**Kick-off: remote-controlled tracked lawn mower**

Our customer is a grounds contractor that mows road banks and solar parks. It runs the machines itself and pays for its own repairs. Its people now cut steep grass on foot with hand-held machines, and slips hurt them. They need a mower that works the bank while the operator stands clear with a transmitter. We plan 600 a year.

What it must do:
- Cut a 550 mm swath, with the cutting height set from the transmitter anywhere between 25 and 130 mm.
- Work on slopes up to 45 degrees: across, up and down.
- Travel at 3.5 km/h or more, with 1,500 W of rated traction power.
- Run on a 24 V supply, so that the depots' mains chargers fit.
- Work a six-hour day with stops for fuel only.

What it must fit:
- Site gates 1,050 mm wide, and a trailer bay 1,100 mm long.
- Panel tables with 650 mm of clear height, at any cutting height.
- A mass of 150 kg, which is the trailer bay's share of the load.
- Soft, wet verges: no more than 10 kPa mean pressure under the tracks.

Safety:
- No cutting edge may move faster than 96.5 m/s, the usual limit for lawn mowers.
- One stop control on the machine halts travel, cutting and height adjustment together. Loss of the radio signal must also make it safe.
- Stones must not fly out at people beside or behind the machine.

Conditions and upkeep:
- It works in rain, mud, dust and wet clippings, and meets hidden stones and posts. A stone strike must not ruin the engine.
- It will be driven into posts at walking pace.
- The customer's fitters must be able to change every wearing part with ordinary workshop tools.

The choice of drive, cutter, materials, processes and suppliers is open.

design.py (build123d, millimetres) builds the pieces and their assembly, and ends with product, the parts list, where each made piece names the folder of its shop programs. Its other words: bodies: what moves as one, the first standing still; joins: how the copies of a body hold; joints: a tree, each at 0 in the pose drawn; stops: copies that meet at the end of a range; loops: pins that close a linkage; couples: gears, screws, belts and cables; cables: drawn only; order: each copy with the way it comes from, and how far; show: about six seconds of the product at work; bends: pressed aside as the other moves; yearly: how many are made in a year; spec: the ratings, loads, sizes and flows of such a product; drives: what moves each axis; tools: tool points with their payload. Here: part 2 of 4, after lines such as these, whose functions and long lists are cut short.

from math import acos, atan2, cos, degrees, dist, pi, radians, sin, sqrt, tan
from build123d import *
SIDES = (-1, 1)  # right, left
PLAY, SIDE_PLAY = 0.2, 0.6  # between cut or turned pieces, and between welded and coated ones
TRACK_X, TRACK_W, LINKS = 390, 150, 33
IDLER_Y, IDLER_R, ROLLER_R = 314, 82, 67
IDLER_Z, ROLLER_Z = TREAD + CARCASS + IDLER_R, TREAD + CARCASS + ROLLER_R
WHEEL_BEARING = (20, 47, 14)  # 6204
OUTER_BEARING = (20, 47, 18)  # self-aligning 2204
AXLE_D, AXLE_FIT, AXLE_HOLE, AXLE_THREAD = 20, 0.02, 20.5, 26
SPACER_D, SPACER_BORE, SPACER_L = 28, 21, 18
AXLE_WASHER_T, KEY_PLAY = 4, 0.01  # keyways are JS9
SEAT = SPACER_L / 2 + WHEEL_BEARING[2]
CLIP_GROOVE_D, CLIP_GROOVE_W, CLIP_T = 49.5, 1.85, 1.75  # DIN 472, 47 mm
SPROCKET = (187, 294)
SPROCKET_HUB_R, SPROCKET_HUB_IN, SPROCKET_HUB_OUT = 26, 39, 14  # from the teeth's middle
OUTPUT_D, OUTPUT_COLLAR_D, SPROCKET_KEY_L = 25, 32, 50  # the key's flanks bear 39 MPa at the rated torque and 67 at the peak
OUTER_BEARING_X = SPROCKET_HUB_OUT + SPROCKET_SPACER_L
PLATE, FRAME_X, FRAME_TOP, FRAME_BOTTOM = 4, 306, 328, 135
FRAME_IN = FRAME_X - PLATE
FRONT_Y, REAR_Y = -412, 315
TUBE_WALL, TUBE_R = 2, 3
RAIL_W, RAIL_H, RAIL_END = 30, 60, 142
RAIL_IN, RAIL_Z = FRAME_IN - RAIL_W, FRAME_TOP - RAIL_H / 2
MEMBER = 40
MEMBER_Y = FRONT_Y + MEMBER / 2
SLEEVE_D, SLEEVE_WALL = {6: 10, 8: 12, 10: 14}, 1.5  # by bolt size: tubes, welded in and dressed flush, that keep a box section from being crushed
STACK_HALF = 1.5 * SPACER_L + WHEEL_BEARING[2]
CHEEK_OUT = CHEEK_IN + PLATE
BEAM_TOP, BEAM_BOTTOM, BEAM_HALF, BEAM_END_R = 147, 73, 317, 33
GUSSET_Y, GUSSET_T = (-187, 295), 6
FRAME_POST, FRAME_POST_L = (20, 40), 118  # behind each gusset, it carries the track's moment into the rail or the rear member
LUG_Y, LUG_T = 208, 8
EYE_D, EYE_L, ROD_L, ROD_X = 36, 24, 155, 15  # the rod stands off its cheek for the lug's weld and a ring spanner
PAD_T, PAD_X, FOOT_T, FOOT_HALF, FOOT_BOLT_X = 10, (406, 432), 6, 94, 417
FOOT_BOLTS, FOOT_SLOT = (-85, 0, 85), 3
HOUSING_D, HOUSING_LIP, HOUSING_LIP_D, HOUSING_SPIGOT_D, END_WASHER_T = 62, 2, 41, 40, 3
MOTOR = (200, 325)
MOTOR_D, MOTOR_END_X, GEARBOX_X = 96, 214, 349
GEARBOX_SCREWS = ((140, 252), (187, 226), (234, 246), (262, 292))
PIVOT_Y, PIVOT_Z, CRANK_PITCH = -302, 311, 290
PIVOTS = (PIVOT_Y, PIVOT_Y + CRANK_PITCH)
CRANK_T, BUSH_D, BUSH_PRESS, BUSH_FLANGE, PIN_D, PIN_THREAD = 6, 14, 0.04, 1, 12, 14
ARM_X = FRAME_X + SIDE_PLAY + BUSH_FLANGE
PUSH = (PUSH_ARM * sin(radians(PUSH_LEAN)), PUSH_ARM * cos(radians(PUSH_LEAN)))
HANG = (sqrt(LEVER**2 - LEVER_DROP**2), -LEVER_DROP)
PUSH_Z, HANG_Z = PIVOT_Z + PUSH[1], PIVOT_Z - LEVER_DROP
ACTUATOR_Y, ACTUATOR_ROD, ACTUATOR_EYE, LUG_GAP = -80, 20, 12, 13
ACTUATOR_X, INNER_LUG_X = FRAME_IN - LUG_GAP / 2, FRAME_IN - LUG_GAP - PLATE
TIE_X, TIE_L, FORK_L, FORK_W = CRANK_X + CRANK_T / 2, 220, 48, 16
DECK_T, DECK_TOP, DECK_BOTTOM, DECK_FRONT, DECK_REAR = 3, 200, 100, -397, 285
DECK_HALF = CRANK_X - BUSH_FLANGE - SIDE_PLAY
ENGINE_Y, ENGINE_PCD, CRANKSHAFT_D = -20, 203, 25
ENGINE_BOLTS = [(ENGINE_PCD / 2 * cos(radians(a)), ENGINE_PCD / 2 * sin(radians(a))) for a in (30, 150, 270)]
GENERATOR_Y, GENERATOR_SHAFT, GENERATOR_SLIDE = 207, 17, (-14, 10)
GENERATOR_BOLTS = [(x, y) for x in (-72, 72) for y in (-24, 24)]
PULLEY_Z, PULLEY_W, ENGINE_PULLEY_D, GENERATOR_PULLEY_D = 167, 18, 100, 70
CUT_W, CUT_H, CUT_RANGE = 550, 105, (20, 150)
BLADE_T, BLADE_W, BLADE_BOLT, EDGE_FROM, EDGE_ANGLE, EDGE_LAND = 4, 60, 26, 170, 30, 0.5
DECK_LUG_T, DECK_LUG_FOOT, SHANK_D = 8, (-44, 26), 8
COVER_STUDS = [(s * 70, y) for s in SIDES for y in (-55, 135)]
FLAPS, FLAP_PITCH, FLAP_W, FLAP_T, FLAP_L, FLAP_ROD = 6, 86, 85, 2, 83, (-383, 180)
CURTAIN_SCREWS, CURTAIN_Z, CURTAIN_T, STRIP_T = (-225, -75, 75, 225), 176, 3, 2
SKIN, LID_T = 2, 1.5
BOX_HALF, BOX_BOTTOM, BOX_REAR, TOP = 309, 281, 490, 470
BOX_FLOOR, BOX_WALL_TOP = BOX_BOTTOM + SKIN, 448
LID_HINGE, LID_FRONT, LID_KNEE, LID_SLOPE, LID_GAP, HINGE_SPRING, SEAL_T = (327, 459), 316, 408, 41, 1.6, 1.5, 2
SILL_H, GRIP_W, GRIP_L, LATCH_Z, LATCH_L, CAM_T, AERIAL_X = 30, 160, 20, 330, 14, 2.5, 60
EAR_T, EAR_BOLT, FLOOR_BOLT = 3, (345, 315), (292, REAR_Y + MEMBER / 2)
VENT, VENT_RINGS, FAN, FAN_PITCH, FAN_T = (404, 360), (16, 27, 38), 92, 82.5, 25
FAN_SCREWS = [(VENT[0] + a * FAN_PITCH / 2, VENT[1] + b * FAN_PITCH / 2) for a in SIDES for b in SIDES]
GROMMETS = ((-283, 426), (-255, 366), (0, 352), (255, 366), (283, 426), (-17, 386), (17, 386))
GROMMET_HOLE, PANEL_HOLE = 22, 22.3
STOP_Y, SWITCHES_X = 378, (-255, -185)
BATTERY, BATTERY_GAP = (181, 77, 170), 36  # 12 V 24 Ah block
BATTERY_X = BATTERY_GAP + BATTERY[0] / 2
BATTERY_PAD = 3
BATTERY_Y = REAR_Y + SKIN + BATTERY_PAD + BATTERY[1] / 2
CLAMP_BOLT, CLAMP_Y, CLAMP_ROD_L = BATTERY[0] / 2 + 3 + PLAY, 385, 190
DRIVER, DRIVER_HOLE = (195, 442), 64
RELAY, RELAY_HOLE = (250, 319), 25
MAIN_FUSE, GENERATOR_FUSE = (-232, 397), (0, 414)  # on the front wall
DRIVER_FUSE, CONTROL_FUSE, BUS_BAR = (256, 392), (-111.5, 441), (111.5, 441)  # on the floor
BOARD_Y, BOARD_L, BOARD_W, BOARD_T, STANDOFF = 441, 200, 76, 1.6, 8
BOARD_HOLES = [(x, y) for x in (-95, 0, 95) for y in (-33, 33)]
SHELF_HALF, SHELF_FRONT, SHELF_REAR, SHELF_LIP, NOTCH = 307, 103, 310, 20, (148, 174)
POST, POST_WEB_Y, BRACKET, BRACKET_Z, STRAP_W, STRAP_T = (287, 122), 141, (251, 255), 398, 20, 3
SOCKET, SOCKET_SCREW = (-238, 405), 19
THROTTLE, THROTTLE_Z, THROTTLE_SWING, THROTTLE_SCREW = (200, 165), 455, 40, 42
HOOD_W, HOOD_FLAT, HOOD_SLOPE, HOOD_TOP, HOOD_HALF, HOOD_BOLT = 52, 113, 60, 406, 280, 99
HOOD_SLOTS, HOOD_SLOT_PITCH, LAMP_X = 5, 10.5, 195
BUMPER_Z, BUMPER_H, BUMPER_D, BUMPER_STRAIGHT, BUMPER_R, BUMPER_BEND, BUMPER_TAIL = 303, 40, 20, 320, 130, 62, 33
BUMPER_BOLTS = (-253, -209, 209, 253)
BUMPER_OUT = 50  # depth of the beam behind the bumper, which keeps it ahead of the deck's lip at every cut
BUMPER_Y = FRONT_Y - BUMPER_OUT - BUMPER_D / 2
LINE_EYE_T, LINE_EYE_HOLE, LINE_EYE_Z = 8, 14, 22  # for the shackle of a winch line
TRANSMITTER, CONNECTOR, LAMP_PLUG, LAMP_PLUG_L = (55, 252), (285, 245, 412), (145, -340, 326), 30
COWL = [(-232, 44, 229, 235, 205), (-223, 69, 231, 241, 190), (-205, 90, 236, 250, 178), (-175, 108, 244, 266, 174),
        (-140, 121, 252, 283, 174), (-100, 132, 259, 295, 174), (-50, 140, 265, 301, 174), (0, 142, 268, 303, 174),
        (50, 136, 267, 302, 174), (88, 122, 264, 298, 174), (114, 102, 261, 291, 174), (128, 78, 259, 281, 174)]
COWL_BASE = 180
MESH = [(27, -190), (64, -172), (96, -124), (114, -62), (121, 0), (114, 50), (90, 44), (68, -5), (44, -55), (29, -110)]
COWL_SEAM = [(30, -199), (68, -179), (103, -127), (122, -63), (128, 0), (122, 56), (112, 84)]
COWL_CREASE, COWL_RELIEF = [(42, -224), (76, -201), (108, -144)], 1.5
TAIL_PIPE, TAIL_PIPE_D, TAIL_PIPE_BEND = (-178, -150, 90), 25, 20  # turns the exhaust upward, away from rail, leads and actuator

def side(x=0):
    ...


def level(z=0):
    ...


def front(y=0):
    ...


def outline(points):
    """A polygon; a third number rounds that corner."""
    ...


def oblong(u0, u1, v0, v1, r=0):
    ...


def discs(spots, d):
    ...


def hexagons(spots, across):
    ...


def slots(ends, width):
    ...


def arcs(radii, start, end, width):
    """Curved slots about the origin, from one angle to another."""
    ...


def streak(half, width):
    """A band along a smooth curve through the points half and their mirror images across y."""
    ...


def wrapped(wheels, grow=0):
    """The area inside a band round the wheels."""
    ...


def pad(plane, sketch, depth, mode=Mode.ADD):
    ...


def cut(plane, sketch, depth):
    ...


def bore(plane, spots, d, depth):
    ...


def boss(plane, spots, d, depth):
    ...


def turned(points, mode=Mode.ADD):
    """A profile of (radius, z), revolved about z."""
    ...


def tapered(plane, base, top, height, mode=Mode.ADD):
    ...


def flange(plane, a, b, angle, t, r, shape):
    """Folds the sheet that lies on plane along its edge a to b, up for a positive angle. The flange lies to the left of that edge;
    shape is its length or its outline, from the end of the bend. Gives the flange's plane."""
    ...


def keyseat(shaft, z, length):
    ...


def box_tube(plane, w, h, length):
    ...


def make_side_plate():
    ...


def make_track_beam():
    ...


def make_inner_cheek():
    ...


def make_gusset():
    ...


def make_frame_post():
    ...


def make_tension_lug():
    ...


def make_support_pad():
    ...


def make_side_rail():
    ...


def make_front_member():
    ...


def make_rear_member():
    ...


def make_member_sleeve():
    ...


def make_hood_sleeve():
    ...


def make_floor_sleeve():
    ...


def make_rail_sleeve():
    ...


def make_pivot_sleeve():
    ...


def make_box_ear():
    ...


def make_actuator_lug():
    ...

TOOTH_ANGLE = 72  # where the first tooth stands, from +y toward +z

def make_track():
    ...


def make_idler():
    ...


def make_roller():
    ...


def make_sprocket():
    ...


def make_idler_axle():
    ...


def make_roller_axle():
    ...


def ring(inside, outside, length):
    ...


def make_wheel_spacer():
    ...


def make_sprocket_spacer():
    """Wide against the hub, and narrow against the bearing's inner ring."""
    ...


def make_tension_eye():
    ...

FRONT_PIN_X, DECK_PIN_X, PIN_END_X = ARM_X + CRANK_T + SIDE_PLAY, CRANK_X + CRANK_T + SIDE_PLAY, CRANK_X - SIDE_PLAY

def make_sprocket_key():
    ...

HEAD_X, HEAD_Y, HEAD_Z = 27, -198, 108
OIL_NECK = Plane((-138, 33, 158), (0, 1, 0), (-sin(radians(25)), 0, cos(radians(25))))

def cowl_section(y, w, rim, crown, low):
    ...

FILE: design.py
def make_engine_cowl():
    zone, pitch = outline(MESH).face(), 12
    cells = [(22 + i * pitch * sin(pi / 3), -189 + (j + i % 2 / 2) * pitch) for i in range(10) for j in range(21)]
    shell = loft([cowl_section(*row) for row in COWL])
    with BuildPart() as relief:  # what is sunk into the top: the dome's seam, the nose's crease and crescent, and the spine's channel
        for shape in (streak(COWL_SEAM, 1.5), streak(COWL_CREASE, 3), outline([(-60, -194), (0, -212, 80), (60, -194), (32, -218, 30), (-32, -218, 30)]), oblong(-11, 11, -138, -50), oblong(-13, 13, 50, 135)):
            pad(level(232), shape, 80)
        add(Pos(0, 0, -COWL_RELIEF) * shell, mode=Mode.SUBTRACT)
    with BuildPart() as cowl:  # the left half, mirrored
        add(shell)
        split(bisect_by=level(COWL_BASE))
        add(relief.part, mode=Mode.SUBTRACT)
        split(bisect_by=Plane.YZ)
        cut(level(260), slots([((-4, y), (4, y)) for y in range(-130, -55, 14)], 8), 50)  # louvres along the spine
        cut(level(285), arcs((56, 67), 20, 66, 5) + arcs((54, 63), -70, -58, 4), 30)  # vents behind the badge, and before it
        bore(level(299), [(0, 0)], 92, 10)  # seat of the badge
        cut(front(-200), slots([((x, 191), (x, 207)) for x in (7, 21, 35)], 8), 40)
        cut(Plane((0, -160, 271.5), (1, 0, 0), (0, -0.42, 0.91)), outline([(-16, 14, 6), (-16, -8, 10), (0, -20, 4), (16, -8, 10), (16, 14, 6)]), 10)  # shield
        cut(side(104), outline([(-190, 192, 6), (-105, 192, 6), (-130, 218, 10), (-190, 208, 4)]), 40)  # scoops in the skirt
        cut(side(126), outline([(30, 170), (130, 170), (130, 246), (48, 246, 6)]), 40)
        cut(level(240), hexagons([cell for cell in cells if zone.is_inside((*cell, 0))], 9), 70)  # air mesh
        mirror(about=Plane.YZ)
        bore(OIL_NECK.offset(-10), [(0, 0)], 62, 62)
        bore(level(COWL_BASE), [(95, 130)], 57, 130)  # filler neck
        bore(level(258), [(-96, 108)], 34, 50)  # starter grip
    return cowl.part


def make_valve_cover():
    corners = [(a * 41, b * 37) for a in SIDES for b in SIDES]
    octagon = lambda w, h, c: outline([(s * u, s * v, 6) for s in SIDES for u, v in ((w, c - h), (w, h - c), (w - c, h), (c - w, h))])
    with BuildPart() as cover:
        pad(front(), oblong(-47, 47, -48, 48, 12), 5)
        boss(front(), corners, 22, 5)  # ears
        tapered(front(-5), octagon(41, 44, 20), octagon(33, 37, 15), 24)
        fillet(cover.faces().sort_by(Axis.Y)[0].edges(), 4)
        pad(front(-29), oblong(-13, 13, -30, 30, 3), 1)
        boss(front(-5), corners, 14, 1.5)
        pad(front(-6.5), hexagons(corners, 9), 5)
    return cover.part


def make_muffler():
    with BuildPart() as muffler:
        pad(level(42), oblong(-178, -62, -205, -95), 104)
        fillet(muffler.edges(), 12)
        cut(level(141), slots([((x, -186), (x, -114)) for x in range(-160, -75, 16)], 8), 5)  # slotted heat guard
        cut(front(-200), slots([((x, 62), (x, 126)) for x in range(-160, -75, 16)], 8), 5)
        x, y, z = TAIL_PIPE
        wall = discs([(0, 0)], TAIL_PIPE_D) - discs([(0, 0)], TAIL_PIPE_D - 3)
        bore(side(x), [(y, z)], TAIL_PIPE_D - 3, 20)
        revolve(side(x) * Pos(y, z) * wall, Axis((x, y, z + TAIL_PIPE_BEND), (0, 1, 0)), 90)
        pad(level(z + TAIL_PIPE_BEND), Pos(x - TAIL_PIPE_BEND, y) * wall, 15)
        bore(level(z), [(x - 4, y)], 3, -TAIL_PIPE_D)  # lets rain out
    return muffler.part


def make_air_cleaner():
    with BuildPart() as cleaner:
        pad(level(66), oblong(HEAD_X + 65, 200, -210, -60), 94)
        fillet(cleaner.edges(), 10)
        pad(side(170), oblong(-213, -57, 63, 163, 11), 6)  # seam of its lid
        pad(level(160), oblong(150, 186, -150, -120, 3), 7)  # catch
    return cleaner.part


def make_fuel_tank():
    with BuildPart() as tank:
        pad(level(96), oblong(-112, 118, 86, 156, 22), COWL_BASE - 96)
        boss(level(COWL_BASE), [(95, 130)], 44, 86)
        boss(level(266), [(95, 130)], 54, 22)  # cap
        fillet(tank.faces().sort_by(Axis.Z)[-1].edges(), 4)
        bore(level(266), [(95 + 29 * cos(k * pi / 6), 130 + 29 * sin(k * pi / 6)) for k in range(12)], 7, 22)
    return tank.part


def make_starter_grip():
    along = Plane((0, 22, 12), (1, 0, 0), (0, -cos(pi / 5), sin(pi / 5)))
    with BuildPart() as grip:
        pad(along, oblong(-9, 9, -9, 9, 6), 62)
        for k in range(11):  # ribs
            cut(along.offset(5 + 5 * k), oblong(-10, 10, -10, 10) - oblong(-8, 8, -8, 8, 5), 2)
        boss(level(), [(0, 0)], 18, 26)
    return grip.part


def make_oil_cap():
    with BuildPart() as cap:
        turned([(0, 0), (22, 0), (21, 22, 4), (0, 24)])
        pad(side(-2.5), outline([(-19, 20), (19, 20), (15, 35, 5), (-15, 35, 5)]), 5)
    return cap.part


CRANK_END, CRANK_SHOULDER, ENGINE_KEY_Z = CUT_H + 10 - DECK_TOP, PULLEY_Z + PULLEY_W - DECK_TOP, -47


def make_crankshaft():
    with BuildPart() as shaft:
        boss(level(CRANK_SHOULDER), [(0, 0)], 30, 100 - CRANK_SHOULDER)
        boss(level(CRANK_END), [(0, 0)], CRANKSHAFT_D - 0.02, -CRANK_END)
        bore(level(CRANK_END), [(0, 0)], 10, 32)
        keyseat(CRANKSHAFT_D, ENGINE_KEY_Z, 56)
    return shaft.part


GENERATOR_END, GENERATOR_KEY_Z = PULLEY_Z + 1 - DECK_TOP, PULLEY_Z + PULLEY_W / 2 + 0.5 - DECK_TOP
ROTOR_D, ROTOR_L, ROTOR_Z = 64, 50, 20


def make_generator():
    with BuildPart() as case:
        pad(level(), oblong(-84, 84, -38, 38, 12), 16)
        turned([(0, -5), (20, -5), (20, 0), (54, 0), (54, 120, 10), (0, 120)])
        bore(level(24), [(55 * cos(k * pi / 12), 55 * sin(k * pi / 12)) for k in range(24)], 7, 80)  # cooling ribs
        pad(level(120), oblong(-28, 28, -20, 20, 4), 12)  # rectifier and regulator
        bore(level(), GENERATOR_BOLTS, 8, 16)
        bore(level(-5), [(0, 0)], 22.1, 85)
        bore(level(ROTOR_Z - PLAY), [(0, 0)], ROTOR_D + 2, ROTOR_L + 2 * PLAY)
    return case.part


def make_generator_shaft():
    with BuildPart() as shaft:
        boss(level(CRANK_SHOULDER), [(0, 0)], 22, 80 - CRANK_SHOULDER)
        boss(level(ROTOR_Z), [(0, 0)], ROTOR_D, ROTOR_L)
        boss(level(GENERATOR_END), [(0, 0)], GENERATOR_SHAFT - 0.02, 20)
        bore(level(GENERATOR_END), [(0, 0)], 6, 18)
        keyseat(GENERATOR_SHAFT, GENERATOR_KEY_Z, 14)
    return shaft.part


# ---------------------------------------------------------------- gearmotors

def gearbox(s):
    face, wheels = side(0), [(*SPROCKET, 60), (*MOTOR, 52)]
    around = lambda r: [(SPROCKET[0] + r * cos(radians(a)), SPROCKET[1] + r * sin(radians(a))) for a in (0, 130, 180, 235, 300)]
    screws = around(56) + [(MOTOR[0] + k * 22, MOTOR[1] + 42) for k in SIDES]
    with BuildPart() as case:
        pad(face, wrapped(wheels), s * 34)
        fillet(case.faces().sort_by(Axis.X)[-1 if s > 0 else 0].edges(), 6)
        cut(side(s * 24), wrapped(wheels, 1) - wrapped(wheels, -1), s)  # the cover's seam
        pad(face, slots([(((y + SPROCKET[0]) / 2, (z + SPROCKET[1]) / 2), (y, z)) for y, z in GEARBOX_SCREWS], 20), s * 22)
        boss(side(s * 14), screws, 15, s * 21)  # the cover's lobes, and their socket screws
        boss(side(s * 35), screws, 8.5, s * 5)
        cut(side(s * 37), hexagons(screws, 4), s * 3)
        pad(side(s * 30), slots(zip(around(24), around(46)), 4), s * 8)  # ribs
        boss(face, [SPROCKET], 58, s * (GEARBOX_X - FRAME_X))  # output bearing and lip seal
        boss(face, [MOTOR], 34, s * 40)
        bore(face, GEARBOX_SCREWS, 8, s * 18)
        bore(side(s * 10), [SPROCKET], OUTPUT_COLLAR_D + 0.1, s * 50)
    return case.part


def make_right_gearbox():
    return gearbox(-1)


def make_left_gearbox():
    return gearbox(1)


MOTOR_L = FRAME_X - MOTOR_END_X - 14


def make_drive_motor():
    with BuildPart() as can:
        boss(level(), [(0, 0)], MOTOR_D, MOTOR_L)
    return can.part


def make_motor_brake():
    with BuildPart() as cap:
        turned([(0, 0), (MOTOR_D / 2 + 3, 0), (MOTOR_D / 2 + 3, 8, 2), (MOTOR_D / 2 - 6, 10), (MOTOR_D / 2 - 8, 14), (0, 14)])
        bore(level(10), [(32 * cos(k * pi / 2), 32 * sin(k * pi / 2)) for k in range(4)], 8, 4)
    return cap.part


SHAFT_END, SPROCKET_KEY_Z = OUTER_BEARING_X + OUTER_BEARING[2] - 0.5, (SPROCKET_HUB_OUT - SPROCKET_HUB_IN) / 2


def make_output_shaft():
    with BuildPart() as shaft:
        boss(level(-SPROCKET_HUB_IN), [(0, 0)], OUTPUT_COLLAR_D, FRAME_X + 10 + SPROCKET_HUB_IN - TRACK_X)
        boss(level(-SPROCKET_HUB_IN), [(0, 0)], OUTPUT_D, SPROCKET_HUB_IN + SPROCKET_HUB_OUT - 0.5)
        boss(level(), [(0, 0)], OUTER_BEARING[0], SHAFT_END)
        chamfer(shaft.faces().sort_by(Axis.Z)[-1].edges(), 0.5)
        bore(level(SHAFT_END), [(0, 0)], 8, -20)
        keyseat(OUTPUT_D, SPROCKET_KEY_Z, SPROCKET_KEY_L)
    return shaft.part


# ---------------------------------------------------------------- rear box, shelf, hood, bumper

def vent():
    with BuildSketch() as grille:
        for r in VENT_RINGS:
            add(discs([(0, 0)], 2 * r + 6).cut(discs([(0, 0)], 2 * r - 6)))
        with PolarLocations(24, 3, start_angle=90):
            Rectangle(48, 6, mode=Mode.SUBTRACT)
    return Pos(*VENT) * grille.sketch


def make_rear_box():
    floor, t = level(BOX_BOTTOM), SKIN
    half, y0, y1, z0 = BOX_HALF - 2 * t, REAR_Y + 2 * t, SILL_Y - t, BOX_BOTTOM + 2 * t
    roof, neck = TOP - LID_T, LID_HINGE[0] - (TOP - LID_T - LID_HINGE[1])
    gable = [(y0 + 0.5, z0), (y1 - 0.5, z0), (y1 - 0.5, z0 + 4), (BOX_REAR - t, z0 + 6), (BOX_REAR - t, 398), (LID_KNEE - 1, roof), (neck, roof, roof - LID_HINGE[1]), (neck, z0 + 6), (y0 + 0.5, z0 + 4)]
    with BuildPart() as box:
        pad(floor, oblong(-half, half, y0, y1), t)
        high, wide = BOX_WALL_TOP - z0, 2 * half - 1
        flange(floor, (half - 0.5, y0), (0.5 - half, y0), 90, t, t, [(0, 0), (wide, 0), (wide, 4), (wide + 2, 6), (wide + 2, high), (-2, high), (-2, 6), (0, 4)])
        flange(floor, (0.5 - half, y1), (half - 0.5, y1), 90, t, t, SILL_H - 2 * t)  # the sill keeps spray off the floor, and the latch hooks behind it
        for s in SIDES:
            a, b = ((s * half, y) for y in (y1 - 0.5, y0 + 0.5)[::s])
            flange(floor, a, b, 90, t, t, [(s * (a[1] - p[0]), p[1] - z0, *p[2:]) for p in gable])
        gables, wall = side(-BOX_HALF), front(REAR_Y + t)
        cut(gables, vent(), 2 * BOX_HALF)
        bore(gables, FAN_SCREWS, 4.5, 2 * BOX_HALF)
        bore(gables, [LID_HINGE], 6.4, 2 * BOX_HALF)
        bore(gables, [EAR_BOLT], 9, 2 * BOX_HALF)
        bore(wall, GROMMETS, GROMMET_HOLE, t)
        bore(wall, [(s * BRACKET[0], BRACKET_Z) for s in SIDES], 6.6, t)
        bore(wall, RELAY_SCREWS, 4.5, t)
        bore(floor, [(s * FLOOR_BOLT[0], FLOOR_BOLT[1]) for s in SIDES], 9, t)
        bore(floor, CLAMP_BOLTS, 8.7, t)
        bore(floor, DRIVER_SCREWS + FUSE_SCREWS, 4.5, t)
        bore(floor, [(x, BOARD_Y + y) for x, y in BOARD_HOLES], 4.2, t)
    return box.part


RELAY_SCREWS = [(s * RELAY[0], RELAY[1] + k * RELAY_HOLE) for s in SIDES for k in SIDES]
RELAY_SCREWS += [*((GENERATOR_FUSE[0] + k * RELAY_HOLE, GENERATOR_FUSE[1]) for k in SIDES), *((MAIN_FUSE[0], MAIN_FUSE[1] + k * RELAY_HOLE) for k in SIDES)]
FUSE_SCREWS = [*((s * DRIVER_FUSE[0] + k * RELAY_HOLE, DRIVER_FUSE[1]) for s in SIDES for k in SIDES), *((x, y + k * RELAY_HOLE) for x, y in (CONTROL_FUSE, BUS_BAR) for k in SIDES)]
CLAMP_BOLTS = [(s * BATTERY_X + k * CLAMP_BOLT, CLAMP_Y) for s in SIDES for k in SIDES]
DRIVER_SCREWS = [(s * DRIVER[0] + k * DRIVER_HOLE, DRIVER[1]) for s in SIDES for k in SIDES]
LID_HALF = BOX_HALF + LID_GAP - LID_T
LID_RAMP = (BOX_REAR - 2 * LID_T - LID_KNEE) / cos(radians(LID_SLOPE))
RAMP = Plane(Location((0, LID_KNEE, TOP - 2 * LID_T), (-LID_SLOPE, 0, 0)) * Location((0, LID_RAMP / 2, 2 * LID_T)))  # outer face of the slope
SILL_Y = BOX_REAR - LID_T - 1 - SKIN  # its inner face


def make_lid():
    t, wide, lip = LID_T, 2 * LID_HALF, 10
    roof, flat = Plane((-LID_HALF, LID_FRONT, TOP - t)), LID_KNEE - LID_FRONT
    back = TOP - 2 * t - LID_RAMP * sin(radians(LID_SLOPE)) - BOX_BOTTOM
    rims = [[(0, 0), (flat - 1, 0), (flat - 5, lip), (34, lip), (26, 17), (0, 17, 7)], [(1, 0), (LID_RAMP - 1, 0), (LID_RAMP - 6, lip), (5, lip)], [(1, 0), (back, 0), (back, lip, 3), (6, lip)]]
    with BuildPart() as lid:
        pad(roof, oblong(0, wide, 0, flat), t)
        ramp = flange(roof, (0, flat), (wide, flat), -LID_SLOPE, t, t, LID_RAMP)
        rear = flange(ramp, (0, LID_RAMP), (wide, LID_RAMP), LID_SLOPE - 90, t, t, back)
        for face, rim in zip((roof, ramp, rear), rims):
            for s in SIDES:
                a, b = ((LID_HALF + s * LID_HALF, p[0]) for p in rim[1::-1][::s])
                flange(face, a, b, -90, t, t, [(s * (a[1] - p[0]), *p[1:]) for p in rim])
        flange(rear, (LID_HALF - GRIP_W / 2, back), (LID_HALF + GRIP_W / 2, back), 90, t, t, [(0, 0), (GRIP_W, 0), (GRIP_W, GRIP_L, 8), (0, GRIP_L, 8)])  # to lift it by
        bore(front(BOX_REAR), [(0, LATCH_Z)], PANEL_HOLE, t)
        bore(side(-wide), [LID_HINGE], 6.4, 2 * wide)
        bore(level(TOP), [(0, STOP_Y)], PANEL_HOLE, -t)
        bore(RAMP, [(x, 0) for x in (*SWITCHES_X, AERIAL_X)], PANEL_HOLE, -t)
    return lid.part


def make_lid_seal():  # a lip that wipes the lid's underside against spray; the vents stay open
    half, step = BOX_HALF - SKIN - 0.5, GROMMETS[4][0] - 16
    right = [(step, BOX_WALL_TOP - 18), (step, BOX_WALL_TOP - 9), (half, BOX_WALL_TOP - 9), (half, TOP - LID_T + 0.7)]
    with BuildPart() as seal:
        pad(front(SEAL_T), outline(right + [(-x, z) for x, z in right[::-1]]), SEAL_T)
    return seal.part


def make_latch_body():
    with BuildPart() as body:
        turned([(6.05, -LATCH_L), (11, -LATCH_L), (11, 0), (14, 0), (14, 3), (13, 4), (6.05, 4)])
        cut(level(1), outline([(-2, -2), (10.5, -2), (10.5, 10.5, 10), (-2, 10.5)]), 3)  # its stops, a quarter turn apart
    return body.part


def make_latch_knob():
    with BuildPart() as knob:
        turned([(0, -LATCH_L), (6, -LATCH_L), (6, 4), (12, 4), (12, 7, 2), (0, 7)])
        pad(side(-2.5), outline([(-11, 6), (11, 6), (18, 20, 4), (-18, 20, 4)]), 5)
        pad(level(1.5), oblong(-2, 2, 0, 9), 2.5)
        pad(level(-LATCH_L), oblong(-4, 4, -4, 4), PLAY - CAM_T)
        bore(level(-LATCH_L - CAM_T), [(0, 0)], 6, 12)
    return knob.part


def make_latch_cam():
    root, tip, ramp = -LATCH_L, SILL_Y - BOX_REAR, 1.5
    face = [(-9, root), (12, root), (18, tip), (30, tip)]
    with BuildPart() as cam:
        pad(side(-8), outline(face + [(u + (1.5 if 0 < u < 30 else 0), v - CAM_T) for u, v in face[::-1]]), 16)
        for s in SIDES:  # its edges are ramped, and draw the lid in behind the sill
            cut(front(30), outline([(s * 8, tip), (s * 8, tip - ramp), (s * 3, tip)]), 14)
        cut(side(-8), outline([(30, tip), (30, tip - ramp), (25, tip)]), 16)
        cut(level(root), oblong(-4.05, 4.05, -4.05, 4.05), -CAM_T)
    return cam.part


def make_shelf():
    top, t = level(TOP - SKIN), SKIN
    half, y0, y1, lip = SHELF_HALF - 2 * t, SHELF_FRONT + 2 * t, SHELF_REAR - 2 * t, SHELF_LIP - 2 * t
    span = half - 0.5 - NOTCH[0]
    tab = [-NOTCH[0] - SOCKET[0] + k * 28 for k in SIDES]
    with BuildPart() as shelf:
        right = [(NOTCH[0], NOTCH[1], 8), (NOTCH[0], y0), (half, y0), (half, y1, 46)]
        pad(top, outline(right + [(-p[0], *p[1:]) for p in right[::-1]]), t)
        for s in SIDES:
            a, b = ((s * half, y) for y in (BRACKET[1] + 4, y0 + 0.5)[::s])
            flange(top, a, b, -90, t, t, [(0, 0), (dist(a, b), 0), (dist(a, b), lip, 3), (0, lip, 3)])
        flange(top, (half - 0.5, y0), (NOTCH[0], y0), -90, t, t, [(0, 0), (span, 0), (span, lip, 5), (0, lip)])
        flange(top, (-NOTCH[0], y0), (0.5 - half, y0), -90, t, t, [(0, 0), (span, 0), (span, lip), (tab[1], lip, 3), (tab[1], 88, 10), (tab[0], 88, 10), (tab[0], lip, 3), (0, lip, 5)])
        flange(top, (STRAP_W - BRACKET[0], y1), (BRACKET[0] - STRAP_W, y1), -90, t, t, lip)  # stiffens the span between the brackets
        bore(top, SHELF_SCREWS, 6.6, t)
        cut(top, oblong(THROTTLE[0] - 9, THROTTLE[0] + 9, THROTTLE[1] - 32, THROTTLE[1] + 32, 2), t)
        bore(top, [(THROTTLE[0], THROTTLE[1] + s * THROTTLE_SCREW) for s in SIDES], 4.5, t)
        bore(front(SHELF_FRONT + t), [SOCKET], 24.5, t)
        bore(front(SHELF_FRONT + t), [(SOCKET[0] + s * SOCKET_SCREW, SOCKET[1]) for s in SIDES], 4.5, t)
    return shelf.part


SHELF_SCREWS = [(s * x, y) for x, y in (POST, BRACKET) for s in SIDES]


def make_shelf_post():
    t, half, web = STRAP_T, STRAP_W / 2, front(POST_WEB_Y)
    low, high, leg = FRAME_TOP + 2 * t, TOP - SKIN - 2 * t, POST_WEB_Y - POST[1] + 10 - 2 * t
    with BuildPart() as post:
        pad(web, oblong(-half, half, low, high), t)
        flange(web, (-half, high), (half, high), 90, t, t, leg)
        flange(web, (half, low), (-half, low), 90, t, t, leg)
        bore(level(FRAME_TOP), [(0, POST[1])], 6.6, TOP - FRAME_TOP)
    return post.part


def make_shelf_bracket():
    t, half, knee = STRAP_T, STRAP_W / 2, BRACKET_Z + 26
    rise = TOP - SKIN - knee
    ramp = (rise - 2 * t) / sin(pi / 4)
    with BuildPart() as bracket:
        pad(front(REAR_Y), oblong(-half, half, BRACKET_Z - 11, knee), t)
        slope = flange(front(REAR_Y), (-half, knee), (half, knee), 45, t, t, ramp)
        flange(slope, (0, ramp), (STRAP_W, ramp), 45, t, t, REAR_Y - rise - BRACKET[1] + 10)
        bore(front(REAR_Y), [(0, BRACKET_Z)], 6.6, t)
        bore(level(TOP - SKIN), [(0, BRACKET[1])], 6.6, -t)
    return bracket.part


def make_battery_clamp():
    half, knee = CLAMP_BOLT + 9, BATTERY_Y + BATTERY[1] / 2 - SKIN - CLAMP_Y
    with BuildPart() as clamp:
        pad(level(), oblong(-half, half, -10, knee), SKIN)
        flange(level(), (-half, knee), (half, knee), -90, SKIN, SKIN, 18)
        bore(level(), [(s * CLAMP_BOLT, 0) for s in SIDES], 6.6, SKIN)
    return clamp.part


def make_battery_pad():
    with BuildPart() as cushion:
        pad(front(BATTERY_PAD), oblong(-80, 80, 20, 140, 5), BATTERY_PAD)
    return cushion.part


def make_lamp_hood():
    t, slope = SKIN, radians(HOOD_SLOPE)
    ramp = (HOOD_TOP - FRAME_TOP - t - 3 * t * (1 - cos(slope))) / sin(slope)
    knee = HOOD_FLAT + 3 * t * sin(slope) + ramp * cos(slope)
    start, back, z0, low = knee + 3, t - 0.3, HOOD_TOP - 2 * t, FRAME_TOP + t
    mask = [(start, z0), (HOOD_HALF, z0), (HOOD_HALF, 378), (258, low), (HOOD_FLAT + 4, low), (knee - 4, z0 - 3), (start, z0 - 3)]
    with BuildPart() as hood:
        pad(level(FRAME_TOP), oblong(0, HOOD_FLAT, 0, HOOD_W), t)
        up = flange(level(FRAME_TOP), (HOOD_FLAT, HOOD_W), (HOOD_FLAT, 0), HOOD_SLOPE, t, t, ramp)
        flange(up, (0, ramp), (HOOD_W, ramp), -HOOD_SLOPE, t, t, None)
        roof = level(HOOD_TOP - t)
        pad(roof, outline([(knee, 0), (knee + 1, 0), (knee + 1, back + 1), (start, back + 1), (start, back), (HOOD_HALF, back), (HOOD_HALF, HOOD_W, 3), (knee, HOOD_W)]), t)
        flange(roof, (HOOD_HALF, back), (start, back), -90, t, t, [(HOOD_HALF - x, z0 - z) for x, z in mask])
        rows = [(382 - k * HOOD_SLOT_PITCH, 5.5 * k) for k in range(HOOD_SLOTS)]
        cut(front(), slots([((160 - shift, z), (259 - shift, z)) for z, shift in rows], 6.5), 2 * t)
        bore(level(FRAME_TOP), [(HOOD_BOLT, MEMBER / 2)], 11, t)
        mirror(about=Plane.YZ)
    return hood.part


BUMPER_END = (BUMPER_STRAIGHT + BUMPER_R * sin(radians(BUMPER_BEND)) + BUMPER_TAIL * cos(radians(BUMPER_BEND)),
              BUMPER_R * (1 - cos(radians(BUMPER_BEND))) + BUMPER_TAIL * sin(radians(BUMPER_BEND)))

def make_bumper():
    with BuildPart() as bumper:
        box_tube(side(), BUMPER_D, BUMPER_H, BUMPER_STRAIGHT)
        end = bumper.faces().sort_by(Axis.X)[-1]
        about = Axis((BUMPER_STRAIGHT, BUMPER_R, 0), (0, 0, 1))
        revolve(end, about, BUMPER_BEND)
        extrude(end.rotate(about, BUMPER_BEND), amount=BUMPER_TAIL)
        mirror(about=Plane.YZ)
        bore(front(BUMPER_D / 2), [(x, 0) for x in BUMPER_BOLTS], SLEEVE_D[10] + PLAY, BUMPER_D)
    return bumper.part


def make_bumper_beam():
    with BuildPart() as beam:
        box_tube(side(-FRAME_IN), BUMPER_OUT, BUMPER_H, 2 * FRAME_IN)
        bore(front(BUMPER_OUT / 2), [(x, 0) for x in BUMPER_BOLTS], SLEEVE_D[10] + PLAY, BUMPER_OUT)
    return beam.part


def make_line_eye():
    foot, top = BUMPER_OUT / 2 - TUBE_R, LINE_EYE_Z + 16
    with BuildPart() as eye:
        pad(side(-LINE_EYE_T / 2), outline([(-foot, 0), (foot, 0), (16, top, 14), (-16, top, 14)]), LINE_EYE_T)
        bore(side(-LINE_EYE_T / 2), [(0, LINE_EYE_Z)], LINE_EYE_HOLE, LINE_EYE_T)
    return eye.part


def make_bumper_plug():
    w, h = BUMPER_D / 2, BUMPER_H / 2
    with BuildPart() as plug:
        pad(side(), oblong(-w, w, -h, h, TUBE_R), 3)
        pad(side(), oblong(TUBE_WALL - w, w - TUBE_WALL, TUBE_WALL - h, h - TUBE_WALL, TUBE_R - TUBE_WALL), -12)
    return plug.part


# ---------------------------------------------------------------- electrics

def make_control_board():
    with BuildPart() as board:
        pad(level(), oblong(-BOARD_L / 2, BOARD_L / 2, -BOARD_W / 2, BOARD_W / 2), BOARD_T)
        bore(level(), BOARD_HOLES, 3.2, BOARD_T)
    return board.part


def make_battery():
    l, w, h = BATTERY
    with BuildPart() as battery:
        pad(level(), oblong(-l / 2, l / 2, -w / 2, w / 2), h)
        fillet(battery.edges(), 3)
        for s in SIDES:  # sunk terminals
            cut(level(h - 10), oblong(*sorted((s * 58, s * l)), -w, -10), 10)
            boss(level(h - 10), [(s * 70, -24)], 12, 5)
    return battery.part


def make_motor_driver():
    with BuildPart() as driver:
        pad(level(), oblong(-72, 72, -36, 36, 3), 3)
        pad(level(), oblong(-56, 56, -36, 36), 42)
        cut(level(35), slots([((-60, y), (60, y)) for y in range(-28, 29, 8)], 4), 7)
        bore(level(), [(s * DRIVER_HOLE, 0) for s in SIDES], 4.5, 3)
    return driver.part


def relay(d, height):
    with BuildPart() as can:
        pad(level(), oblong(-12, 12, -RELAY_HOLE - 7, RELAY_HOLE + 7, 4), 2)
        boss(level(), [(0, 0)], d, height)
        boss(level(height), [(s * 10, 0) for s in SIDES], 6, 10)
        bore(level(), [(0, s * RELAY_HOLE) for s in SIDES], 4.5, 2)
    return can.part


def make_main_contactor():
    return relay(38, 44)


def make_starter_solenoid():
    return relay(36, 36)


def fuse_holder(w, height):
    with BuildPart() as holder:
        pad(level(), oblong(-w / 2, w / 2, -RELAY_HOLE - 6, RELAY_HOLE + 6, 4), 2)
        pad(level(), oblong(-w / 2, w / 2, 6 - RELAY_HOLE, RELAY_HOLE - 6, 2), height)
        bore(level(), [(0, s * RELAY_HOLE) for s in SIDES], 4.5, 2)
    return holder.part


def make_main_fuse():
    return fuse_holder(20, 24)


def make_generator_fuse():
    return fuse_holder(20, 24)


def make_driver_fuse():
    return fuse_holder(20, 24)


def make_control_fuse():
    return fuse_holder(16, 22)


def make_bus_bar():
    with BuildPart() as bar:
        add(fuse_holder(18, 12))
        boss(level(12), [(0, y) for y in (-13, 0, 13)], 6, 12)
    return bar.part


def make_aerial():
    with BuildPart() as dome:
        turned([(0, -16), (11, -16), (11, 0), (23, 0), (22, 14, 6), (0, 14)])
    return dome.part


def make_cable_clip():
    with BuildPart() as clip:
        pad(level(), oblong(-8, 8, -8, 8, 2), 1)
        pad(front(4), oblong(-4, 4, 0, 7, 2), 8)
        bore(front(4), [(0, 3.2)], 4.2, 8)
    return clip.part


def make_receiver():
    with BuildPart() as receiver:
        pad(level(), oblong(-14, 14, -24, 24, 2), 15)
    return receiver.part


def make_connector():
    with BuildPart() as housing:
        pad(front(24), oblong(-9, 9, -7, 7, 1), 48)
        pad(front(4), oblong(-10.5, 10.5, -8.5, 8.5, 1), 16)
        pad(front(14), oblong(-3, 3, 7, 11), 20)  # latch
    return housing.part


def make_lamp_plug():
    with BuildPart() as housing:
        pad(side(-LAMP_PLUG_L / 2), oblong(-6, 6, -4, 4, 1), LAMP_PLUG_L)
        pad(side(-4), oblong(-7, 7, -5, 5, 1), 12)
        pad(side(-10), oblong(-2, 2, 4, 7), 14)  # latch
    return housing.part


def make_fan():
    with BuildPart() as fan:
        pad(level(), oblong(-FAN / 2, FAN / 2, -FAN / 2, FAN / 2, 5), FAN_T)
        bore(level(), [(0, 0)], FAN - 4, FAN_T)
        boss(level(2), [(0, 0)], 34, FAN_T - 2)
        pad(level(FAN_T - 3), slots([((-42.5, 0), (42.5, 0)), ((0, -42.5), (0, 42.5))], 5), 3)
        for k in range(7):
            pad(Plane(Rot(0, 0, k * 360 / 7) * Location((0, 0, 11), (35, 0, 0))), oblong(12, 41, -10, 10), 1.2)
        bore(level(), [(y - VENT[0], z - VENT[1]) for y, z in FAN_SCREWS], 4.5, FAN_T)
    return fan.part


def make_grommet():
    r = GROMMET_HOLE / 2
    with BuildPart() as grommet:
        turned([(r - 2.5, -2), (r + 2, -2), (r + 2, 0), (r, 0), (r, SKIN), (r + 0.8, SKIN), (r - 0.5, SKIN + 2), (r - 2.5, SKIN + 2)])
        add(ring(4, 2 * r - 4, 0.5))  # a membrane that stretches round the leads
    return grommet.part


def make_stop_button():
    with BuildPart() as button:
        turned([(0, -40), (11, -40), (11, 1), (15, 1), (15, 12), (12, 14), (12, 18), (20, 19), (20, 28, 4), (0, 31)])
    return button.part


def make_stop_collar():
    return ring(PANEL_HOLE, 60, 1)


def make_panel_nut():
    with BuildPart() as nut:
        pad(level(), hexagons([(0, 0)], 27), 6)
        bore(level(), [(0, 0)], 22, 6)
    return nut.part


def make_isolator():
    with BuildPart() as switch:
        turned([(0, -36), (11, -36), (11, 0), (19, 0), (19, 14), (16, 26, 3), (0, 26)])
        pad(level(26), slots([((0, -14), (0, 14))], 8), 10)
    return switch.part


def make_key_switch():
    with BuildPart() as switch:
        turned([(0, -34), (11, -34), (11, 0), (15, 0), (14, 6), (0, 6)])
        pad(side(-1), oblong(-4, 4, 6, 20), 2)
        pad(side(-4), oblong(-15, 15, 19, 42, 7), 8)
    return switch.part


def make_charging_socket():
    with BuildPart() as socket:
        pad(level(), slots([((-SOCKET_SCREW, 0), (SOCKET_SCREW, 0))], 14), 3)
        pad(level(), oblong(-14, 14, -15, 15, 4), 13)  # sprung cap
        pad(level(6), oblong(-8, 8, -19, 18, 2), 6)
        boss(level(), [(0, 0)], 24, -28)
        bore(level(), [(s * SOCKET_SCREW, 0) for s in SIDES], 4.5, 3)
    return socket.part


def make_lamp():
    with BuildPart() as lamp:
        pad(front(22), oblong(-42, 42, 14, 62, 6), 34)
        pad(front(40), oblong(-36, 36, 18, 58, 4), 18)
        cut(level(10), slots([((x, 28), (x, 44)) for x in range(-28, 29, 8)], 4), 60)  # fins
        pad(level(), oblong(-14, 14, -10, 12, 2), 16)
        bore(level(), [(0, 0)], 6, 14)
    return lamp.part


def make_lamp_lens():
    with BuildPart() as lens:
        pad(front(-12), oblong(-40, 40, 17, 59, 4), 2)
        for x in range(-30, 31, 12):
            for z in (25, 38, 51):
                tapered(front(-14), discs([(x, z)], 11), discs([(x, z)], 5), 3)
    return lens.part


LEVER_W = 6


def make_throttle_housing():
    top, swing = TOP + 3 - THROTTLE_Z, radians(THROTTLE_SWING)
    reach = top * tan(swing) + LEVER_W / 2 / cos(swing)
    with BuildPart() as housing:
        pad(level(top - 3), oblong(-14, 14, -50, 50, 3), 3)
        pad(side(-8), outline([(-31, top - 3), (-31, -14, 12), (31, -14, 12), (31, top - 3)]), 16)
        cut(side(-1.6), oblong(-reach, reach, -9, top), 3.2)
        boss(side(-2), [(0, 0)], 4, 4)
        bore(level(top - 3), [(0, s * THROTTLE_SCREW) for s in SIDES], 4.5, 3)
    return housing.part


def make_throttle_lever():
    with BuildPart() as lever:
        pad(side(-1.5), oblong(-LEVER_W / 2, LEVER_W / 2, 0, 66), 3)
        boss(side(-1.5), [(0, 0)], 12, 3)
        bore(side(-1.5), [(0, 0)], 4.1, 3)
        pad(front(9), outline([(-7, 60, 2), (7, 60, 2), (9, 70), (22, 73, 4), (20, 88, 7), (-20, 88, 7), (-22, 73, 4), (-9, 70)]), 18)
    return lever.part


def make_transmitter():
    plan = lambda k: outline([(k * x, k * y, k * r) for x, y, r in ((-92, 72, 16), (-94, -40, 30), (-66, -74, 20), (66, -74, 20), (94, -40, 30), (92, 72, 16))])
    with BuildPart() as case:
        tapered(level(), plan(0.88), plan(1), 14)
        pad(level(14), plan(1), 22)
        tapered(level(36), plan(1), plan(0.88), 12)
        bore(level(40), [(s * 48, -16) for s in SIDES], 50, 8)  # gimbals
        boss(level(40), [(s * 48, -16) for s in SIDES], 5, 20)
        boss(level(58), [(s * 48, -16) for s in SIDES], 9, 16)
        cut(level(46), oblong(-30, 30, 26, 56, 3), 2)  # screen
        boss(level(48), [(s * 42, y) for s in SIDES for y in (30, 41, 52)], 8, 2)
        boss(level(48), [(s * 18, -52) for s in SIDES], 11, 10)
        boss(level(46), [(s * 60, -54) for s in SIDES], 4, 18)
        for y in (14, 30, 46):
            for s in SIDES:
                bore(level(14), [(s * 95, y)], 7, 22)  # grips
        cut(level(17), plan(1.02) - plan(0.99), 0.8)  # seam of the two shells
        tapered(front(-66), oblong(-36, 36, 10, 42, 5), oblong(-26, 26, 16, 35, 4), 18)  # the aerial's hump
        boss(front(-70), [(s * 54, 26) for s in SIDES], 10, 6)  # ring nuts of the corner switches, and their levers
        boss(front(-76), [(s * 54, 26) for s in SIDES], 3, 12)
        with BuildLine(level(4)) as handle:
            FilletPolyline((-42, -58), (-42, -104), (42, -104), (42, -58), radius=8)
        sweep(front(-58) * discs([(-42, 4)], 4), handle.line)
    return case.part


# ---------------------------------------------------------------- standard parts

HEX = {4: (7, 2.8, 3.2), 6: (10, 4, 5.2), 8: (13, 5.3, 6.8), 10: (16, 6.4, 8.4)}  # across flats, head, nut
ROUND_HEAD = {3: (5.6, 2.4), 4: (8, 3.1), 6: (10.5, 3.3), 8: (14, 4.4)}
LOCK_NUT = {4: 5, 6: 7, 8: 9.2, 10: 11.4}


def shank(d, length):
    turned([(0, 0), (d / 2, 0), (d / 2, 0.5 - length), (d / 2 - 0.5, -length), (0, -length)])


def hexagon(d, height):
    flat = HEX[d][0] / 2
    pad(level(), hexagons([(0, 0)], 2 * flat), height)
    turned([(flat, height), (1.2 * flat, height), (1.2 * flat, height - 0.15 * flat)], Mode.SUBTRACT)


def hex_bolt(d, length, collar=0):
    with BuildPart() as bolt:
        hexagon(d, HEX[d][1] + collar)
        if collar:
            turned([(0, 0), (1.1 * d, 0), (1.1 * d, collar / 2), (0.75 * d, collar), (0, collar)])
        shank(d, length)
    return bolt.part


def round_screw(d, length):
    across, height = ROUND_HEAD[d]
    with BuildPart() as screw:
        turned([(0, 0), (across / 2, 0), (across / 2, height, 0.8 * height), (0, height)])
        cut(level(height / 3), hexagons([(0, 0)], 0.6 * d), height)
        shank(d, length)
    return screw.part


def nut(d, lock=False):
    with BuildPart() as body:
        hexagon(d, HEX[d][2])
        if lock:
            boss(level(), [(0, 0)], HEX[d][0] - d / 10, LOCK_NUT[d])
        bore(level(), [(0, 0)], d, 2 * d)
    return body.part


def stud(d, length):
    with BuildPart() as rod:
        shank(d, length)
    return rod.part


def make_circlip():
    with BuildPart() as clip:
        add(ring(41, CLIP_GROOVE_D, CLIP_T))
        cut(level(), oblong(0, CLIP_GROOVE_D, -5, 5), CLIP_T)
    return clip.part


def make_clinch_nut():
    with BuildPart() as body:
        turned([(3, -0.9), (4.35, -0.9), (4.35, 0), (5.5, 0), (5.5, 4), (3, 4)])
    return body.part


def make_cover_stud():
    with BuildPart() as body:
        turned([(0, 0), (3, 0), (3, 15.4), (2.4, 16), (0, 16)])
    return body.part


# ---------------------------------------------------------------- places

UP, DOWN, FORE, AFT = (0, 0, 1), (0, 0, -1), (0, -1, 0), (0, 1, 0)


def out(s):
    return (s, 0, 0)


def pose(point, way=UP, turn=0):
    """A piece's z along way. Its x lies along the mower's x, or along y where way is across."""
    return Plane(point, (0, 1, 0) if abs(way[0]) == 1 else (1, 0, 0), way).location * Rot(0, 0, turn)


def across(s, x, t, y=0, z=0):
    """A plate of thickness t whose inner face lies x from the middle, on side s."""
    return Pos(x if s > 0 else -x - t, y, z)


def handed(s, x, y=0, z=0):
    """A piece whose x points outward, on side s."""
    return Pos(s * x, y, z) * Rot(0, 0, 90 - 90 * s)


WHEELS = [(s, y, ROLLER_Z if y == 0 else IDLER_Z) for s in SIDES for y in (-IDLER_Y, 0, IDLER_Y)]
IDLERS, ROLLERS = [w for w in WHEELS if w[1]], [w for w in WHEELS if not w[1]]
TENSIONERS = [(s * TRACK_X + k * CHEEK_OUT, k, y // IDLER_Y) for s, y, _ in IDLERS for k in SIDES]  # cheek's face, the way it looks, front or rear
AXLE_ENDS = [((s * TRACK_X + k * (CHEEK_OUT + (EYE_L if y else 0)), y, z), out(k)) for s, y, z in WHEELS for k in SIDES]
ENGINE, GENERATOR = Pos(0, ENGINE_Y, DECK_TOP), Pos(0, GENERATOR_Y, DECK_TOP)
PUSH_YS, HANG_YS = ([y + arm[0] for y in PIVOTS] for arm in (PUSH, HANG))
BUSHES = [*(((s * (FRAME_X + SIDE_PLAY), PIVOT_Y, PIVOT_Z), out(s)) for s in SIDES),
          *(((s * (RAIL_IN - SIDE_PLAY), y, PIVOT_Z), out(-s)) for y in PIVOTS for s in SIDES),
          *(((s * (DECK_HALF + SIDE_PLAY), y, HANG_Z), out(s)) for y in HANG_YS for s in SIDES)]
FLAP_XS = [(k - (FLAPS - 1) / 2) * FLAP_PITCH for k in range(FLAPS)]
LATCH = pose((0, BOX_REAR, LATCH_Z), AFT)
RAMP_WAY = tuple(RAMP.z_dir)
ROD_START, FLAP_ROD_L = IDLER_Y - AXLE_HOLE / 2 - 0.25, 554


def on_wheel(wheel, offset):
    return pose((wheel[0] * TRACK_X + wheel[0] * offset, *wheel[1:]), out(wheel[0]))


def on_sprocket(s, offset=0):
    return pose((s * (TRACK_X + offset), *SPROCKET), out(s), s * TOOTH_ANGLE)


def on_rod(tensioner, y):
    return (tensioner[0] + tensioner[1] * ROD_X, tensioner[2] * y, IDLER_Z)


def beyond(point, way, distance):
    return tuple(p + w * distance for p, w in zip(point, way))


def nuts(screws, grip):
    return [(beyond(point, way, -grip), tuple(-w for w in way)) for point, way in screws]


# Where each kind of screw, nut and washer bears, and the way that it faces
FAST = {
    "Axle washer": AXLE_ENDS,
    "Axle bolt": [(beyond(p, way, AXLE_WASHER_T), way) for p, way in AXLE_ENDS],
    "Tension washer": [(on_rod(t, LUG_Y + k * LUG_T / 2), (0, k * t[2], 0)) for k in (1, -1) for t in TENSIONERS],
    "Tension nut": [(on_rod(t, LUG_Y + k * (LUG_T / 2 + 2)), (0, k * t[2], 0)) for k in (1, -1) for t in TENSIONERS],
    "Gearbox bolt": [((s * FRAME_IN, y, z), out(-s)) for s in SIDES for y, z in GEARBOX_SCREWS],
    "Foot bolt": [((s * FOOT_BOLT_X, SPROCKET[0] + y, BEAM_TOP + PAD_T + FOOT_T), UP) for s in SIDES for y in FOOT_BOLTS],
    "Shaft screw": [((s * (TRACK_X + SHAFT_END + 0.5 + END_WASHER_T), *SPROCKET), out(s)) for s in SIDES],
    "Pulley washer": [((0, GENERATOR_Y, PULLEY_Z), DOWN)],
    "Pulley screw": [((0, GENERATOR_Y, PULLEY_Z - 2), DOWN)],
    "Cover stud": [((x, y, DECK_TOP), DOWN) for x, y in COVER_STUDS],
    "Cover nut": [((x, y, DECK_TOP - DECK_T - SKIN), DOWN) for x, y in COVER_STUDS],
    "Pivot washer": [((s * PIN_END_X, y, PIVOT_Z), out(-s)) for y in PIVOTS for s in SIDES],
    "Pivot nut": [*(((s * (PIN_END_X - 2), y, PIVOT_Z), out(-s)) for y in PIVOTS for s in SIDES), *(((s * (DECK_HALF - DECK_LUG_T), y, HANG_Z), out(-s)) for y in HANG_YS for s in SIDES)],
    "Push bolt": [((s * (ARM_X + CRANK_T), PUSH_YS[0], PUSH_Z), out(s)) for s in SIDES],
    "Fork bolt": [((s * (TIE_X + FORK_W / 2), PUSH_YS[1], PUSH_Z), out(s)) for s in SIDES],
    "Actuator bolt": [((s * INNER_LUG_X, ACTUATOR_Y, PUSH_Z), out(-s)) for s in SIDES],
    "Link nut": [*(((s * (TIE_X - FORK_W / 2), y, PUSH_Z), out(-s)) for y in PUSH_YS for s in SIDES), *(((s * FRAME_X, ACTUATOR_Y, PUSH_Z), out(s)) for s in SIDES)],
    "Tie nut": [((s * TIE_X, y + k * FORK_L, PUSH_Z), (0, k, 0)) for s in SIDES for y, k in zip(PUSH_YS, (1, -1))],
    "Engine bolt": [((x, ENGINE_Y + y, DECK_TOP - DECK_T), DOWN) for x, y in ENGINE_BOLTS],
    "Generator bolt": [((x, GENERATOR_Y + y, DECK_TOP - DECK_T), DOWN) for x, y in GENERATOR_BOLTS],
    "Blade washer": [((0, ENGINE_Y, CUT_H), DOWN)],
    "Blade bolt": [((0, ENGINE_Y, CUT_H - 2.5), DOWN)],
    "Blade drive bolt": [((0, ENGINE_Y + s * BLADE_BOLT, CUT_H), DOWN) for s in SIDES],
    "Flap nut": [((s * DECK_HALF, *FLAP_ROD), out(s)) for s in SIDES],
    "Curtain screw": [((x, DECK_REAR + CURTAIN_T + STRIP_T, CURTAIN_Z), AFT) for x in CURTAIN_SCREWS],
    "Bumper bolt": [((x, BUMPER_Y - BUMPER_D / 2, BUMPER_Z), FORE) for x in BUMPER_BOLTS],
    "Flange bolt": [((s * HOOD_BOLT, MEMBER_Y, FRAME_TOP + SKIN), UP) for s in SIDES],
    "Lamp bolt": [((s * LAMP_X, MEMBER_Y, FRAME_TOP - RAIL_H), DOWN) for s in SIDES],
    "Floor bolt": [((s * FLOOR_BOLT[0], FLOOR_BOLT[1], BOX_FLOOR), UP) for s in SIDES],
    "Ear bolt": [((s * (BOX_HALF + EAR_T), *EAR_BOLT), out(s)) for s in SIDES],
    "Post bolt": [((s * POST[0], POST[1], FRAME_TOP + STRAP_T), UP) for s in SIDES],
    "Bracket screw": [((s * BRACKET[0], REAR_Y - STRAP_T, BRACKET_Z), FORE) for s in SIDES],
    "Shelf screw": [((x, y, TOP), UP) for x, y in SHELF_SCREWS],
    "Hinge screw": [((s * (BOX_HALF + LID_GAP + LID_T), *LID_HINGE), out(s)) for s in SIDES],
    "Hinge washer": [((s * BOX_HALF, *LID_HINGE), out(s)) for s in SIDES],
    "Fan screw": [((s * BOX_HALF, y, z), out(s)) for s in SIDES for y, z in FAN_SCREWS],
    "Relay screw": [((x, REAR_Y, z), FORE) for x, z in RELAY_SCREWS],
    "Fuse screw": [((x, y, BOX_FLOOR + 2), UP) for x, y in FUSE_SCREWS],
    "Latch screw": [((0, BOX_REAR - LATCH_L - CAM_T, LATCH_Z), FORE)],
    "Driver screw": [((x, y, BOX_FLOOR + 3), UP) for x, y in DRIVER_SCREWS],
    "Socket screw": [((SOCKET[0] + s * SOCKET_SCREW, SHELF_FRONT - 3, SOCKET[1]), FORE) for s in SIDES],
    "Throttle screw": [((THROTTLE[0], THROTTLE[1] + s * THROTTLE_SCREW, TOP + 3), UP) for s in SIDES],
    "Standoff": [((x, BOARD_Y + y, BOX_BOTTOM), UP) for x, y in BOARD_HOLES],
    "Board screw": [((x, BOARD_Y + y, BOX_BOTTOM + STANDOFF + BOARD_T), UP) for x, y in BOARD_HOLES],
    "Clinch nut": [((x, y, BOX_BOTTOM), DOWN) for x, y in CLAMP_BOLTS],
    "Clamp rod": [((x, y, BOX_FLOOR + BATTERY[2] + 11), UP) for x, y in CLAMP_BOLTS],
    "Clamp nut": [((x, y, BOX_FLOOR + BATTERY[2] + SKIN), UP) for x, y in CLAMP_BOLTS],
    "Panel nut": [((0, STOP_Y, TOP - LID_T), DOWN), *nuts([(tuple(RAMP.from_local_coords((x, 0))), RAMP_WAY) for x in (*SWITCHES_X, AERIAL_X)], LID_T), ((0, BOX_REAR - LID_T, LATCH_Z), FORE)],
    "Grommet": [((x, REAR_Y, z), AFT) for x, z in GROMMETS],
}
FAST |= {
    "Flange nut": nuts(FAST["Bumper bolt"], BUMPER_D + BUMPER_OUT + MEMBER) + nuts(FAST["Flange bolt"], SKIN + RAIL_H),
    "Box nut": nuts(FAST["Floor bolt"], SKIN + MEMBER) + nuts(FAST["Ear bolt"], EAR_T + SKIN),
    "Curtain nut": nuts(FAST["Curtain screw"], STRIP_T + CURTAIN_T + DECK_T),
    "Shelf nut": nuts(FAST["Post bolt"], STRAP_T + RAIL_H) + nuts(FAST["Bracket screw"], STRAP_T + SKIN) + nuts(FAST["Shelf screw"], SKIN + STRAP_T),
    "Hinge spring": nuts(FAST["Hinge screw"], LID_T + LID_GAP + SKIN),
    "Hinge nut": nuts(FAST["Hinge screw"], LID_T + LID_GAP + SKIN + HINGE_SPRING),
    "Small nut": nuts(FAST["Fan screw"], SKIN + FAN_T) + nuts(FAST["Relay screw"], SKIN + 2) + nuts([p for kind in ("Driver", "Socket", "Throttle") for p in FAST[kind + " screw"]], SKIN + 3) + nuts(FAST["Fuse screw"], SKIN + 2),
}


def each(name, part):
    return [pose(point, way) * part for point, way in FAST[name]]


if __name__ == "__main__":
    def copies(part, places):
        return [place * part for place in places]

    assembly = Compound(children=[
        *copies(make_side_plate(), [across(s, FRAME_IN, PLATE) for s in SIDES]),  # Side plate
        *copies(make_track_beam(), [handed(s, TRACK_X) for s in SIDES]),  # Track beam
        *copies(make_inner_cheek(), [handed(s, TRACK_X - CHEEK_OUT) for s in SIDES]),  # Inner cheek
        *copies(make_gusset(), [handed(s, FRAME_X, y, BEAM_TOP) for s in SIDES for y in GUSSET_Y]),  # Gusset
        *copies(make_frame_post(), [Pos(s * (FRAME_IN - FRAME_POST[0] / 2), y, z) for s in SIDES for y, z in zip(GUSSET_Y, (FRAME_TOP - RAIL_H, BOX_BOTTOM))]),  # Frame post
        *copies(make_tension_lug(), [handed(k, k * x, end * LUG_Y, IDLER_Z) for x, k, end in TENSIONERS]),  # Tension lug
        *copies(make_support_pad(), [handed(s, FOOT_BOLT_X, SPROCKET[0], BEAM_TOP) for s in SIDES]),  # Support pad
        *copies(make_side_rail(), [Pos(s * (RAIL_IN + RAIL_W / 2), 0, RAIL_Z) for s in SIDES]),  # Side rail
        Pos(0, MEMBER_Y, RAIL_Z) * make_front_member(),  # Front member-1
        Pos(0, FLOOR_BOLT[1], BOX_BOTTOM - MEMBER / 2) * make_rear_member(),  # Rear member-1
        *copies(make_member_sleeve(), [pose((x, FRONT_Y, BUMPER_Z), AFT) for x in BUMPER_BOLTS]),  # Member sleeve
        *copies(make_hood_sleeve(), [pose((s * HOOD_BOLT, MEMBER_Y, FRAME_TOP), DOWN) for s in SIDES]),  # Hood sleeve
        *copies(make_rail_sleeve(), [pose((s * x, y, FRAME_TOP), DOWN) for x, y in (POST, (LAMP_X, MEMBER_Y)) for s in SIDES]),  # Rail sleeve
        *copies(make_floor_sleeve(), [pose((s * FLOOR_BOLT[0], FLOOR_BOLT[1], BOX_BOTTOM), DOWN) for s in SIDES]),  # Floor sleeve
        *copies(make_pivot_sleeve(), [pose((s * RAIL_IN, y, PIVOT_Z), out(s)) for s in SIDES for y in PIVOTS]),  # Pivot sleeve
        *copies(make_box_ear(), [across(s, BOX_HALF, EAR_T) for s in SIDES]),  # Box ear
        *copies(make_actuator_lug(), [across(s, x, PLATE, ACTUATOR_Y, PUSH_Z) for s in SIDES for x in (INNER_LUG_X, FRAME_IN)]),  # Actuator lug
        *copies(make_track(), [Pos(s * TRACK_X, 0, 0) for s in SIDES]),  # Track
        *copies(make_idler(), [on_wheel(w, 0) for w in IDLERS]),  # Idler
        *copies(make_roller(), [on_wheel(w, 0) for w in ROLLERS]),  # Roller
        *copies(ring(29.2, *WHEEL_BEARING[1:]), [on_wheel(w, x) for w in WHEELS for x in (-SEAT, SPACER_L / 2)]),  # Wheel bearing outer
        *copies(ring(AXLE_D, 28.6, WHEEL_BEARING[2]), [on_wheel(w, x) for w in WHEELS for x in (-SEAT, SPACER_L / 2)]),  # Wheel bearing inner
        *copies(make_circlip(), [on_wheel(w, SEAT) for w in WHEELS]),  # Circlip
        *copies(make_wheel_spacer(), [on_wheel(w, x) for w in WHEELS for x in (-STACK_HALF, -SPACER_L / 2, SEAT)]),  # Wheel spacer
        *copies(make_idler_axle(), [on_wheel(w, 0) for w in IDLERS]),  # Idler axle
        *copies(make_roller_axle(), [on_wheel(w, 0) for w in ROLLERS]),  # Roller axle
        *copies(make_tension_eye(), [pose((x, end * IDLER_Y, IDLER_Z), out(k), 90 + 90 * end) for x, k, end in TENSIONERS]),  # Tension eye
        *copies(stud(10, ROD_L), [pose(on_rod(t, ROD_START), (0, t[2], 0)) for t in TENSIONERS]),  # Tension rod
        Pos(-FRAME_X, 0, 0) * make_right_gearbox(),  # Right gearbox-1
        Pos(FRAME_X, 0, 0) * make_left_gearbox(),  # Left gearbox-1
        *copies(make_drive_motor(), [pose((s * FRAME_X, *MOTOR), out(-s)) for s in SIDES]),  # Drive motor
        *copies(make_motor_brake(), [pose((s * (FRAME_X - MOTOR_L), *MOTOR), out(-s)) for s in SIDES]),  # Motor brake
        *copies(make_output_shaft(), [on_sprocket(s) for s in SIDES]),  # Output shaft
        *copies(make_sprocket_key(), [on_sprocket(s, SPROCKET_KEY_Z) for s in SIDES]),  # Sprocket key
        *copies(make_sprocket(), [on_sprocket(s) for s in SIDES]),  # Sprocket
        *copies(make_sprocket_spacer(), [on_sprocket(s, SPROCKET_HUB_OUT) for s in SIDES]),  # Sprocket spacer
